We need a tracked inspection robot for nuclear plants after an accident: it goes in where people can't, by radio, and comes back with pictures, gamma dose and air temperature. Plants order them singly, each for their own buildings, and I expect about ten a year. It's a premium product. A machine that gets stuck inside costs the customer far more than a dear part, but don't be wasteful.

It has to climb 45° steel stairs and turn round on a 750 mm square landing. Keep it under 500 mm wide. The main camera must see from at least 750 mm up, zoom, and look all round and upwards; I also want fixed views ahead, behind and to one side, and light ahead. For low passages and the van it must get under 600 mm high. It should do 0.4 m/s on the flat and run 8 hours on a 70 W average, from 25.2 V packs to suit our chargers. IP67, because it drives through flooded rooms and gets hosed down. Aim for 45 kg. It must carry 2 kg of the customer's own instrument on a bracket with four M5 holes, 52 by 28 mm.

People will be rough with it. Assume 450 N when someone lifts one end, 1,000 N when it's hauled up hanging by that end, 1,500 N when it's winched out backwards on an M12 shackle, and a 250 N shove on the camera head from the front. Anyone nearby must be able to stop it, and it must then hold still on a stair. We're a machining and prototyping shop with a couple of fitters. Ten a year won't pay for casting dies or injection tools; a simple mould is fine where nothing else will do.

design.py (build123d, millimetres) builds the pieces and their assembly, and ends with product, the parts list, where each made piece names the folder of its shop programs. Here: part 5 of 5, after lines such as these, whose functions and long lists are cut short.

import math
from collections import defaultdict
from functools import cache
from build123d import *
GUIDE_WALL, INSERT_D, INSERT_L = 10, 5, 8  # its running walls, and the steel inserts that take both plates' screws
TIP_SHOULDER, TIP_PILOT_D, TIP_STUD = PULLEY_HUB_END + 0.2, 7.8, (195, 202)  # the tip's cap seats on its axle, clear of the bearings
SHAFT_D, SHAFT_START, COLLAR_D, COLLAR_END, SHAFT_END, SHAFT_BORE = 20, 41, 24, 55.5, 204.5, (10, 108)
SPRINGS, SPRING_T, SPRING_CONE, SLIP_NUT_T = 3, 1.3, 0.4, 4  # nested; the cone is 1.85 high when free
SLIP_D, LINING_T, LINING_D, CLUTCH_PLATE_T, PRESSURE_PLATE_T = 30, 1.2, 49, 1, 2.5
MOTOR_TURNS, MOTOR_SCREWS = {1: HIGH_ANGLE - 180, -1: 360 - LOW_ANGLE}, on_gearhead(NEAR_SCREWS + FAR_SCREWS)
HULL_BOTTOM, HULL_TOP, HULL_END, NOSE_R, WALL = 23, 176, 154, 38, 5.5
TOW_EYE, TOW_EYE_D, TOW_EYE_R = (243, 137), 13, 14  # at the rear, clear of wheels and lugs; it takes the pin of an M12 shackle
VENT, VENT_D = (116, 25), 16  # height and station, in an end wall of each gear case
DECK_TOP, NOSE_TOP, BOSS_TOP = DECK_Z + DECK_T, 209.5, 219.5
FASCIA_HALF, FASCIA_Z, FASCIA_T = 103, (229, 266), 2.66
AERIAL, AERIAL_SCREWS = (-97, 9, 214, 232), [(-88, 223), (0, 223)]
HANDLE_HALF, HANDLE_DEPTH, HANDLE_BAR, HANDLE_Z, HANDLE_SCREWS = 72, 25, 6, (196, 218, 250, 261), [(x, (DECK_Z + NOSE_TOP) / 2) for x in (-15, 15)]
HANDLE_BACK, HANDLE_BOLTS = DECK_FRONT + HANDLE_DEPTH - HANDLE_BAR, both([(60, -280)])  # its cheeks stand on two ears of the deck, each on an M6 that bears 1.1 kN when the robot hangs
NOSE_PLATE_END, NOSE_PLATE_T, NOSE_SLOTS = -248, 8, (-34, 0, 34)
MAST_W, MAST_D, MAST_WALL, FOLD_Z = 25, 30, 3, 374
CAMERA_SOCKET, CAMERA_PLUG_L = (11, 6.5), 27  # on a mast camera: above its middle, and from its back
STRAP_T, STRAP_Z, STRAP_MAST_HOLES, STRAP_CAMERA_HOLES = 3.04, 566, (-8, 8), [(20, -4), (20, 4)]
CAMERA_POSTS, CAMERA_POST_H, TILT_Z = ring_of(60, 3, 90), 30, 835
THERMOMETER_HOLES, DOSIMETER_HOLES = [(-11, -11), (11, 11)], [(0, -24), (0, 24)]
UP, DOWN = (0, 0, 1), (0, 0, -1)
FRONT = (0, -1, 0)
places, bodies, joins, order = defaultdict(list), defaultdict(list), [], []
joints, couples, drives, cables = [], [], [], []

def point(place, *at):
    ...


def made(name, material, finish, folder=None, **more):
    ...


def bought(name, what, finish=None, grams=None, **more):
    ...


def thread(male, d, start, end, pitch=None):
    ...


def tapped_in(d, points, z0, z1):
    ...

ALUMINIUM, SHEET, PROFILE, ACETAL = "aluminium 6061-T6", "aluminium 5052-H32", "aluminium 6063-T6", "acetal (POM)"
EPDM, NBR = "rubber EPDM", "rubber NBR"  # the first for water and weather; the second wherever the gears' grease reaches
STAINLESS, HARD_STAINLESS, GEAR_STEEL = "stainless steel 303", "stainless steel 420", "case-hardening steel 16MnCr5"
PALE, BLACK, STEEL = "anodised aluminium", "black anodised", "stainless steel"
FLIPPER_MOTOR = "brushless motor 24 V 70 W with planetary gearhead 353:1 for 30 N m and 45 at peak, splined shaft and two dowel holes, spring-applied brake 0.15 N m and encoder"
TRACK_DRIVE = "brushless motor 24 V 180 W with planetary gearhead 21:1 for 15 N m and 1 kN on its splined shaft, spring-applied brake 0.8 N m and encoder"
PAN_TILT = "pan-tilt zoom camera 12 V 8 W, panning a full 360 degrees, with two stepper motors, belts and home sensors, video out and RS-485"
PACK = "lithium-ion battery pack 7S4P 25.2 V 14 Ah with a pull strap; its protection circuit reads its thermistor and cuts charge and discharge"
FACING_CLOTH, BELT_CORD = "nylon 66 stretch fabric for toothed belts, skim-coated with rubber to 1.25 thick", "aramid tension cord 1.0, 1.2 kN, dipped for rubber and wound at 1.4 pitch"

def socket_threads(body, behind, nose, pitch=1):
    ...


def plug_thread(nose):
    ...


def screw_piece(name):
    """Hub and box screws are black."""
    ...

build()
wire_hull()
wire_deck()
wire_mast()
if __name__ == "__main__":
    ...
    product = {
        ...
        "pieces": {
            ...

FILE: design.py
            **made("Pinion", GEAR_STEEL, "blackened steel"),
            **made("Flipper pinion", GEAR_STEEL, "blackened steel"),
            **made("Pinion carrier", ALUMINIUM, "aluminium"),
            **made("Idler", GEAR_STEEL, "blackened steel"),
            **made("Small idler", GEAR_STEEL, "blackened steel"),
            **made("Flipper wheel", GEAR_STEEL, "blackened steel"),
            **made("Idler pin", GEAR_STEEL, "steel"),
            **made("Outer plate", ALUMINIUM, PALE),
            **made("Inner arm", ALUMINIUM, PALE),
            **made("Arm bush", ACETAL, "black plastic"),
            **made("Belt guide", "HDPE", "black plastic"),
            **made("Flipper hub", "aluminium 7075-T6", PALE),
            **made("Shaft cap", STAINLESS, STEEL),
            **made("Tip axle", STAINLESS, STEEL, threads=[thread(True, 6, (0, 0, TIP_STUD[1]), (0, 0, TIP_STUD[0] + 1.6))]),
            **made("Tip cap", STAINLESS, STEEL, threads=[thread(False, 6, (0, 0, TIP_STUD[0] + 0.3), (0, 0, TIP_STUD[1] + 0.7))]),
            **made("Battery pad", "foam", "black foam"),
            **made("Deck", ALUMINIUM, BLACK),
            **made("Front box", ALUMINIUM, BLACK),
            **made("Rear box", ALUMINIUM, BLACK),
            **made("Lid", SHEET, BLACK),
            **made("Fascia", SHEET, BLACK),
            **made("Cradle", ACETAL, "black plastic"),
            **made("Handle", ALUMINIUM, BLACK),
            **made("Nose plate", ALUMINIUM, PALE),
            **made("Lower mast", PROFILE, BLACK),
            **made("Upper mast", PROFILE, BLACK),
            **made("Foot gusset", ALUMINIUM, BLACK),
            **made("Head gusset", ALUMINIUM, BLACK),
            **made("Hinge cheek", ALUMINIUM, BLACK),
            **made("Right hinge cheek", ALUMINIUM, BLACK),
            **made("Hinge leaf", ALUMINIUM, BLACK),
            **made("Latch block", ALUMINIUM, BLACK),
            **made("Camera strap", SHEET, BLACK),
            **made("Nut bar", "stainless steel 304", STEEL),
            **made("Nut carrier", "PA12", "white plastic"),
            **made("Mast bush", EPDM, "black rubber"),
            **made("Drum floor", ALUMINIUM, BLACK),
            **made("Drum", ALUMINIUM, BLACK),
            **made("Dome ring", ALUMINIUM, BLACK),
            **made("Dome", "PC", "clear"),
            **made("Lamp housing", ALUMINIUM, BLACK),
            **made("Lamp pane", "acrylic", "clear"),
            **made("Port bezel", ALUMINIUM, BLACK),
            **made("Port pane", "acrylic", "clear"),
            **made("Driver board", "FR4", "green plastic"),
            **made("Power board", "FR4", "green plastic"),
            **made("Head board", "FR4", "green plastic"),
            **made("Lamp board", "FR4", "black plastic"),
            **bought("Main facing", FACING_CLOTH, "black plastic", 285, material="PA6", flexible=True),
            **bought("Main cords", BELT_CORD, "black plastic", 150, material="aramid", flexible=True),
            **bought("Flipper facing", FACING_CLOTH, "black plastic", 35, material="PA6", flexible=True),
            **bought("Flipper cords", BELT_CORD, "black plastic", 20, material="aramid", flexible=True),
            **bought("Dowel 5x36", "ISO2338 5x36"),
            **bought("Dowel 4x12", "ISO2338 4x12"),
            **bought("Diamond pin 4x12", "diamond locating pin 4 m6 x 12 with a head 6 long, hardened and ground", STEEL, 1, material=HARD_STAINLESS),
            **bought("Diamond pin 4x20", "diamond locating pin 4 m6 x 20 with a head 6 long, hardened and ground", STEEL, 1.8, material=HARD_STAINLESS),
            **bought("Hollow dowel", "hollow dowel 6 m6 x 4.2 x 5, hardened and ground", STEEL, 0.6, material=HARD_STAINLESS),
            **bought("Set screw", "ISO4026 M3x5"),
            **bought("E-clip", "DIN6799 5"),
            **bought("Gland", "GLAND M12", "black plastic", material="PA6"),
            **bought("Bearing 6000 inner", "ball bearing 6000-2RS 10x26x8, stainless", STEEL, 6, material=HARD_STAINLESS),
            **bought("Bearing 6000 outer", "ball bearing 6000-2RS 10x26x8, stainless", STEEL, 13, material=HARD_STAINLESS),
            **bought("Bearing 6804 inner", "ball bearing 6804-2RS 20x32x7, stainless", STEEL, 7, material=HARD_STAINLESS),
            **bought("Bearing 6804 outer", "ball bearing 6804-2RS 20x32x7, stainless", STEEL, 11, material=HARD_STAINLESS),
            **bought("Bearing 6903 inner", "BEARING 6903"),
            **bought("Bearing 6903 outer", "BEARING 6903"),
            **bought("Bearing 6907 inner", "ball bearing 6907-2RS 35x55x10, stainless", STEEL, 30, material=HARD_STAINLESS),
            **bought("Bearing 6907 outer", "ball bearing 6907-2RS 35x55x10, stainless", STEEL, 48, material=HARD_STAINLESS),
            **bought("Needle bearing", "needle roller bearing HK2016 20x26x16", "steel", 16, material="bearing steel 100Cr6"),
            **bought("Needle cage", "needle roller and cage assembly K 14x18x13", "steel", 7, material="bearing steel 100Cr6"),
            **bought("Thrust washer", "polymer thrust washer 20x40x1.8", "grey plastic", 3, material=ACETAL),
            **bought("Idler washer", "polymer thrust washer 14x20x1.8", "grey plastic", 0.4, material=ACETAL),
            **bought("Short idler spacer", "round spacer 20x14.2x10", "grey plastic", 2.2, material=ACETAL),
            **bought("Long idler spacer", "round spacer 20x14.2x23", "grey plastic", 5, material=ACETAL),
            **bought("Insert M3", "self-tapping threaded insert M3, 5x8", STEEL, 0.7, material=STAINLESS, threads=[thread(True, INSERT_D, (0, 0, 0), (0, 0, -INSERT_L), -0.5), thread(False, 3, (0, 0, 0), (0, 0, -INSERT_L))]),
            **bought("Grease seal", "rotary lip seal G 20x26x4", "black rubber", 2, material=NBR),
            **bought("Shaft seal", "rotary double-lip seal TC 20x27x5 with a stainless garter spring", "black rubber", 3, material=NBR),
            **bought("Sleeve seal", "rotary double-lip seal DIN 3760 AS 35x47x7 with a stainless garter spring", "black rubber", 8, material=NBR),
            **bought("Circlip 12", "circlip DIN 471 12x1", STEEL, 1, material="stainless spring steel 301", flexible=True),
            **bought("Circlip 20", "circlip DIN 471 20x1.2", STEEL, 1.3, material="stainless spring steel 301", flexible=True),
            **bought("Key 6x6x32", "parallel key DIN 6885 A 6x6x32", "steel", 9, material="steel C45"),
            **bought("Flipper gearmotor", FLIPPER_MOTOR, "steel", 960, threads=tapped_in(4, MOTOR_SCREWS, 0, -9)),
            **bought("Flipper gearmotor shaft", FLIPPER_MOTOR, "steel", 55),
            **bought("Track gearmotor", TRACK_DRIVE, "steel", 1480, threads=tapped_in(4, MOTOR_SCREWS, 0, -9)),
            **bought("Track gearmotor shaft", TRACK_DRIVE, "steel", 60),
            **bought("Slip hub", "slotted body of a multi-plate slip hub for oil or grease, 95 N m, bore 20 with keyway", "blackened steel", 138, material="steel C45", threads=[thread(True, SLIP_D, (0, 0, COLLAR_END), (0, 0, COLLAR_END + 8), 1.5)]),
            **bought("Friction lining", "toothed inner plate 49x30x1.2, steel faced with sintered bronze, for oil or grease", "bronze", 11, material="sintered bronze"),
            **bought("Clutch plate", "lugged outer plate 49x30x1, hardened", "steel", 10, material="spring steel"),
            **bought("Pressure plate", "toothed pressure plate 49x30x2.5", "steel", 24, material="steel C45"),
            **bought("Disc spring", "clutch disc spring 49x30.2x1.3, 3.15 high when free, 2.6 kN as set", "blackened steel", 12, material="spring steel"),
            **bought("Slip hub nut", "self-locking adjusting nut M30x1.5", "blackened steel", 17, material="steel C45", threads=[thread(False, SLIP_D, (0, 0, 0), (0, 0, SLIP_NUT_T), 1.5)]),
            **bought("Absolute encoder", "read head of an absolute ring encoder 5 V, 17 bit, pilot 40, gap 0.2 to 0.6", "black plastic", 14),
            **bought("Encoder ring", "magnetic code ring on a steel hub 22x34x5", "steel", 18, material="stainless steel 430"),
            **bought("Case seal", "O-ring of 2 mm cord, 850 long", "black rubber", 3.1, material=EPDM),
            **bought("Cover seal", "O-ring of 2 mm NBR cord, 1130 long", "black rubber", 4.3, material=NBR),
            **bought("Panel seal", "O-ring of 2 mm cord, 350 long", "black rubber", 1.3, material=EPDM),
            **bought("Door seal", "O-ring of 2 mm cord, 375 long", "black rubber", 1.3, material=EPDM),
            **bought("Front seal", "O-ring of 2 mm cord, 630 long", "black rubber", 2.3, material=EPDM),
            **bought("Lid seal", "O-ring of 2 mm cord, 650 long", "black rubber", 2.3, material=EPDM),
            **bought("Bonded seal M3", "bonded seal 3.6x7.5x1", "black rubber", 0.2, material=NBR),
            **bought("Bonded seal M4", "bonded seal 4.5x7x1", "black rubber", 0.2, material=NBR),
            **bought("Bonded seal M5", "bonded seal 5.7x10x1", "black rubber", 0.3, material=NBR),
            **bought("Window seal", "ORING 24x1.5"),
            **bought("Cap seal", "ORING 21x2", material=NBR),
            **bought("Bore seal", "ORING 14x1.5"),
            **bought("Deck seal", "ORING 10x1.5"),
            **bought("Slot seal", "O-ring of 1.5 mm cord, 89 long", "black rubber", 0.2, material=EPDM),
            **bought("Floor seal", "ORING 210.4x2"),
            **bought("Dome seal", "ORING 202x2"),
            **bought("Short spacer", "hexagon spacer M3x4, male-female", "brass", 1, material="brass C360", threads=[thread(True, 3, (0, 0, 0), (0, 0, -4)), thread(False, 3, (0, 0, 4), (0, 0, 0.4))]),
            **bought("Long spacer", "hexagon spacer M3x15, male-female", "brass", 2.5, material="brass C360", threads=[thread(True, 3, (0, 0, 0), (0, 0, -4.5)), thread(False, 3, (0, 0, 15), (0, 0, 9))]),
            **bought("Camera post", "hexagon spacer M4x30, male-female", "aluminium", 3.3, material=ALUMINIUM, threads=[thread(True, 4, (0, 0, 0), (0, 0, -6)), thread(False, 4, (0, 0, CAMERA_POST_H), (0, 0, CAMERA_POST_H - 10))]),
            **bought("Box post", "round spacer 14x5.3x5.5", BLACK, 2, material=ALUMINIUM),
            **bought("Thermal pad", "ultra-soft thermal gap pad 34x44x5, self-adhesive", "grey rubber", 19, material="silicone"),
            **bought("Thin pad", "ultra-soft thermal gap pad 30x20x3.5, self-adhesive", "grey rubber", 5.3, material="silicone"),
            **bought("Lead bung", "split cable bung 12x21 for a 3 mm lead", "black rubber", 3, material=NBR),
            **bought("Battery vent", "dual-stage battery vent M16x1.5 with O-ring, IP68: its membrane breathes, and its cap opens a bore of 12 at 0.2 bar", "nickel", 20, material="brass C360", threads=[thread(True, VENT_D, (0, 0, 0), (0, 0, -7))]),
            **bought("Slot potting", "neutral-cure silicone potting compound", "grey rubber", 3, material="silicone"),
            **bought("Leak sensor", "leak sensor 12 V, open collector", "black plastic", 4, material="ABS"),
            **bought("Desiccant", "silica gel cartridge 5 g", "white plastic", 8, material="ABS"),
            **bought("Battery", PACK, "#23406e plastic", 1495, material="PC-ABS V0"),
            **bought("Battery strap", PACK, "black plastic", 5, material="PA6", flexible=True),
            **bought("Battery plug", "keyed panel plug XT60E, 2 poles, 60 A", "yellow plastic", 6, material="PA6"),
            **bought("Computer", "embedded computer 12 V 8 W, with two Ethernet ports, CAN, analogue inputs, three watchdog outputs and tilt sensor", "aluminium", 130),
            **bought("Brake resistor", "thick-film braking resistor on a steel plate, 4.7 ohm, 200 W for 30 s on a heat sink, with a thermal switch that opens at 110 C", STEEL, 31, material="stainless steel 430"),
            **bought("Radio", "wireless LAN radio 12 V 5 W", "aluminium", 95),
            **bought("Video server", "video server 12 V 4 W, 4 channels and RS-485 to Ethernet", "dark grey paint", 85),
            **bought("Aerial", "flat aerial 2.4 GHz, IP68", "#2a2a2d plastic", 25, threads=tapped_in(3, AERIAL_SCREWS, 0, 6)),
            **bought("Link gland", "cable gland M16x1.5 with O-ring, IP68, for two cables of 4", "nickel", 22, material="brass C360", threads=[thread(True, 16, (0, 0, 0), (0, 0, -9))]),
            **bought("Gland nut", "lock nut M16x1.5", "nickel", 3, material="brass C360", threads=[thread(False, 16, (0, 0, 0), (0, 0, 3))]),
            **bought("Test port", "leak-test valve M12 with O-ring", "nickel", 14, material="brass C360", threads=socket_threads(12, 12, 12)),
            **bought("Charging socket", "sealed panel socket M12 with O-ring, 2 pins 12 A", "nickel", 14, threads=socket_threads(12, 12, 12)),
            **bought("Aerial socket", "sealed panel socket M12 with O-ring, coaxial", "nickel", 14, threads=socket_threads(12, 12, 12)),
            **bought("Power socket", "sealed screw-in socket M12 with O-ring, L-coded, 4 pins 12 A", "nickel", 13, threads=socket_threads(12, 8, 12, 1.5)),
            **bought("Data socket", "sealed screw-in socket M12 with O-ring, A-coded, 12 pins 1.5 A", "nickel", 13, threads=socket_threads(12, 8, 12, 1.5)),
            **bought("Mast socket", "sealed screw-in socket M8 with O-ring, keyed, 12 pins 1 A", "nickel", 10, threads=socket_threads(12, 8, 8, 1.5)),
            **bought("Aerial plug", "sealed coaxial plug M12, straight", "nickel", 14, threads=plug_thread(12)),
            **bought("Power plug", "sealed angled cable plug M12, L-coded, 4 pins 12 A", "nickel", 20, threads=plug_thread(12)),
            **bought("Data plug", "sealed angled cable plug M12, A-coded, 12 pins 1.5 A", "nickel", 20, threads=plug_thread(12)),
            **bought("Mast plug", "sealed straight cable plug M8, keyed, 12 pins 1 A", "nickel", 8, threads=plug_thread(8)),
            **bought("Mast tail plug", "sealed angled cable plug M8, keyed, 12 pins 1 A", "nickel", 9, threads=plug_thread(8)),
            **bought("Socket cap", "sealing cap M12", "nickel", 18, threads=plug_thread(12)),
            **bought("Stop button", "emergency stop switch 16 mm with O-ring, latching mushroom head 32, IP67, two opening contacts 30 V 3 A", "red plastic", 24, threads=[thread(True, 16, (0, 0, 0), (0, 0, -WALL - 6), 1)]),
            **bought("Main switch", "latching main switch 16 mm with O-ring, IP68, 30 V 5 A", "#3a3a3e plastic", 18, threads=[thread(True, 16, (0, 0, 0), (0, 0, -FASCIA_T - 6), 1)]),
            **bought("Panel nut M12", "panel nut M12x1", "nickel", 2, material="brass C360", threads=[thread(False, 12, (0, 0, 0), (0, 0, 3), 1)]),
            **bought("Panel nut M16", "panel nut M16x1", "nickel", 3, material="brass C360", threads=[thread(False, 16, (0, 0, 0), (0, 0, 3), 1)]),
            **bought("Grommet", "split grommet 13x8", "black rubber", 1, material=EPDM),
            **bought("Pivot pin", "grooved clevis pin 6x40", STEEL, 10, material=STAINLESS),
            **bought("Lock pin", "ball-lock pin 6x40 with ring", STEEL, 22, material="stainless steel 316"),
            **bought("Mast camera", "sealed wide-angle camera 12 V 1 W", "#232428 paint", 35, threads=[thread(False, 3, (x * MAST_W / 2, y, s - 16), (x * (MAST_W / 2 - 6), y, s - 16)) for x in (-1, 1) for s, y in STRAP_CAMERA_HOLES] + [thread(False, 8, (0, *CAMERA_SOCKET), (0, CAMERA_SOCKET[0] - 6, CAMERA_SOCKET[1]), 1)]),
            **bought("Camera plug", "sealed cable plug M8, 4 pins", "nickel", 6, material="brass C360", threads=[thread(True, 8, (0, 0, 0), (0, 0, -5.5), 1)]),
            **bought("Cable clip", "cable tie mount M3", "white plastic", 1, material="PA6"),
            **bought("Thermometer", "sealed air temperature sensor 12 V 0.2 W", "#2a2b2a plastic", 30, threads=tapped_in(3, THERMOMETER_HOLES, 0, -8)),
            **bought("Dosimeter", "sealed gamma dosimeter 12 V 0.5 W", "#2a2a2d paint", 110, threads=tapped_in(3, DOSIMETER_HOLES, 0, -8)),
            **bought("Port camera", "bullet camera 12 V 1 W", "black plastic", 30),
            **bought("Lamp lens", "LED lens 19 mm", "#dcdcb0 plastic", 2, material="acrylic"),
            **bought("Camera base", PAN_TILT, "#d9dadc plastic", 380),
            **bought("Camera yoke", PAN_TILT, "#d9dadc plastic", 150),
            **bought("Camera ball", PAN_TILT, "#d9dadc plastic", 200),

            **bought("Camera lens", PAN_TILT, "#1c1a1c plastic", 15),
            **{name: screw_piece(name)[name] for name in places if " screw M" in name},
        },
        "bodies": dict(bodies),
        "joins": joins,
        "joints": joints,
        "couples": couples,
        "drives": drives,
        "stops": [{"joint": "mast", "at": 0, "between": ["Upper mast-1", "Lower mast-1"]}, {"joint": "mast", "at": 90, "between": ["Drum-1", "Cradle-1"]}],
        # It has no tool: this is where an added instrument would sit
        "tools": [{"on": "Nose plate-1", "at": point(Location(), 0, -270, NOSE_TOP + NOSE_PLATE_T), "payload_kg": 2}],
        "rolls": {"along": [0, -1, 0], "wheels": [["left track", "Sprocket-1"], ["right track", "Sprocket-3"]]},
        "cables": cables,
        "order": order,
        "show": [
            {"move": {"roll": 200, "front left flipper": 57, "front right flipper": 57, "rear left flipper": -66, "rear right flipper": -66}, "seconds": 2},
            {"move": {"roll": 400, "front left flipper": 20, "front right flipper": 20, "pan": 120, "tilt": 45}, "seconds": 1.5},
            {"move": {"front left flipper": -33, "front right flipper": -33, "pan": -120, "tilt": -15}, "light": True, "seconds": 2},
            {"move": {"roll": 0, "front left flipper": 0, "front right flipper": 0, "rear left flipper": 0, "rear right flipper": 0, "pan": 0, "tilt": 0}, "seconds": 1.5},
        ],
        "spec": {"grams": 45000, "size": [None, 420, 895], "volts": 25.2, "watts": 70, "ip": 67, "run_hours": 8,
                 "loads": [{"joint": "front left flipper", "newton_metres": 80}, {"on": "Handle-1", "newtons": 450, "way": list(UP)}, {"on": "Drum-1", "newtons": 250, "way": [0, 1, 0]},
                           {"on": "Handle-1", "newtons": 1000, "way": list(FRONT), "at": point(Location(), 0, HANDLE_BACK - HANDLE_DEPTH / 2, HANDLE_Z[-1] - 5)},
                           {"on": "Centre plate-1", "newtons": 1500, "way": [0, 1, 0], "at": point(Location(), 0, TOW_EYE[0] + TOW_EYE_D / 2, TOW_EYE[1])}]},
    }
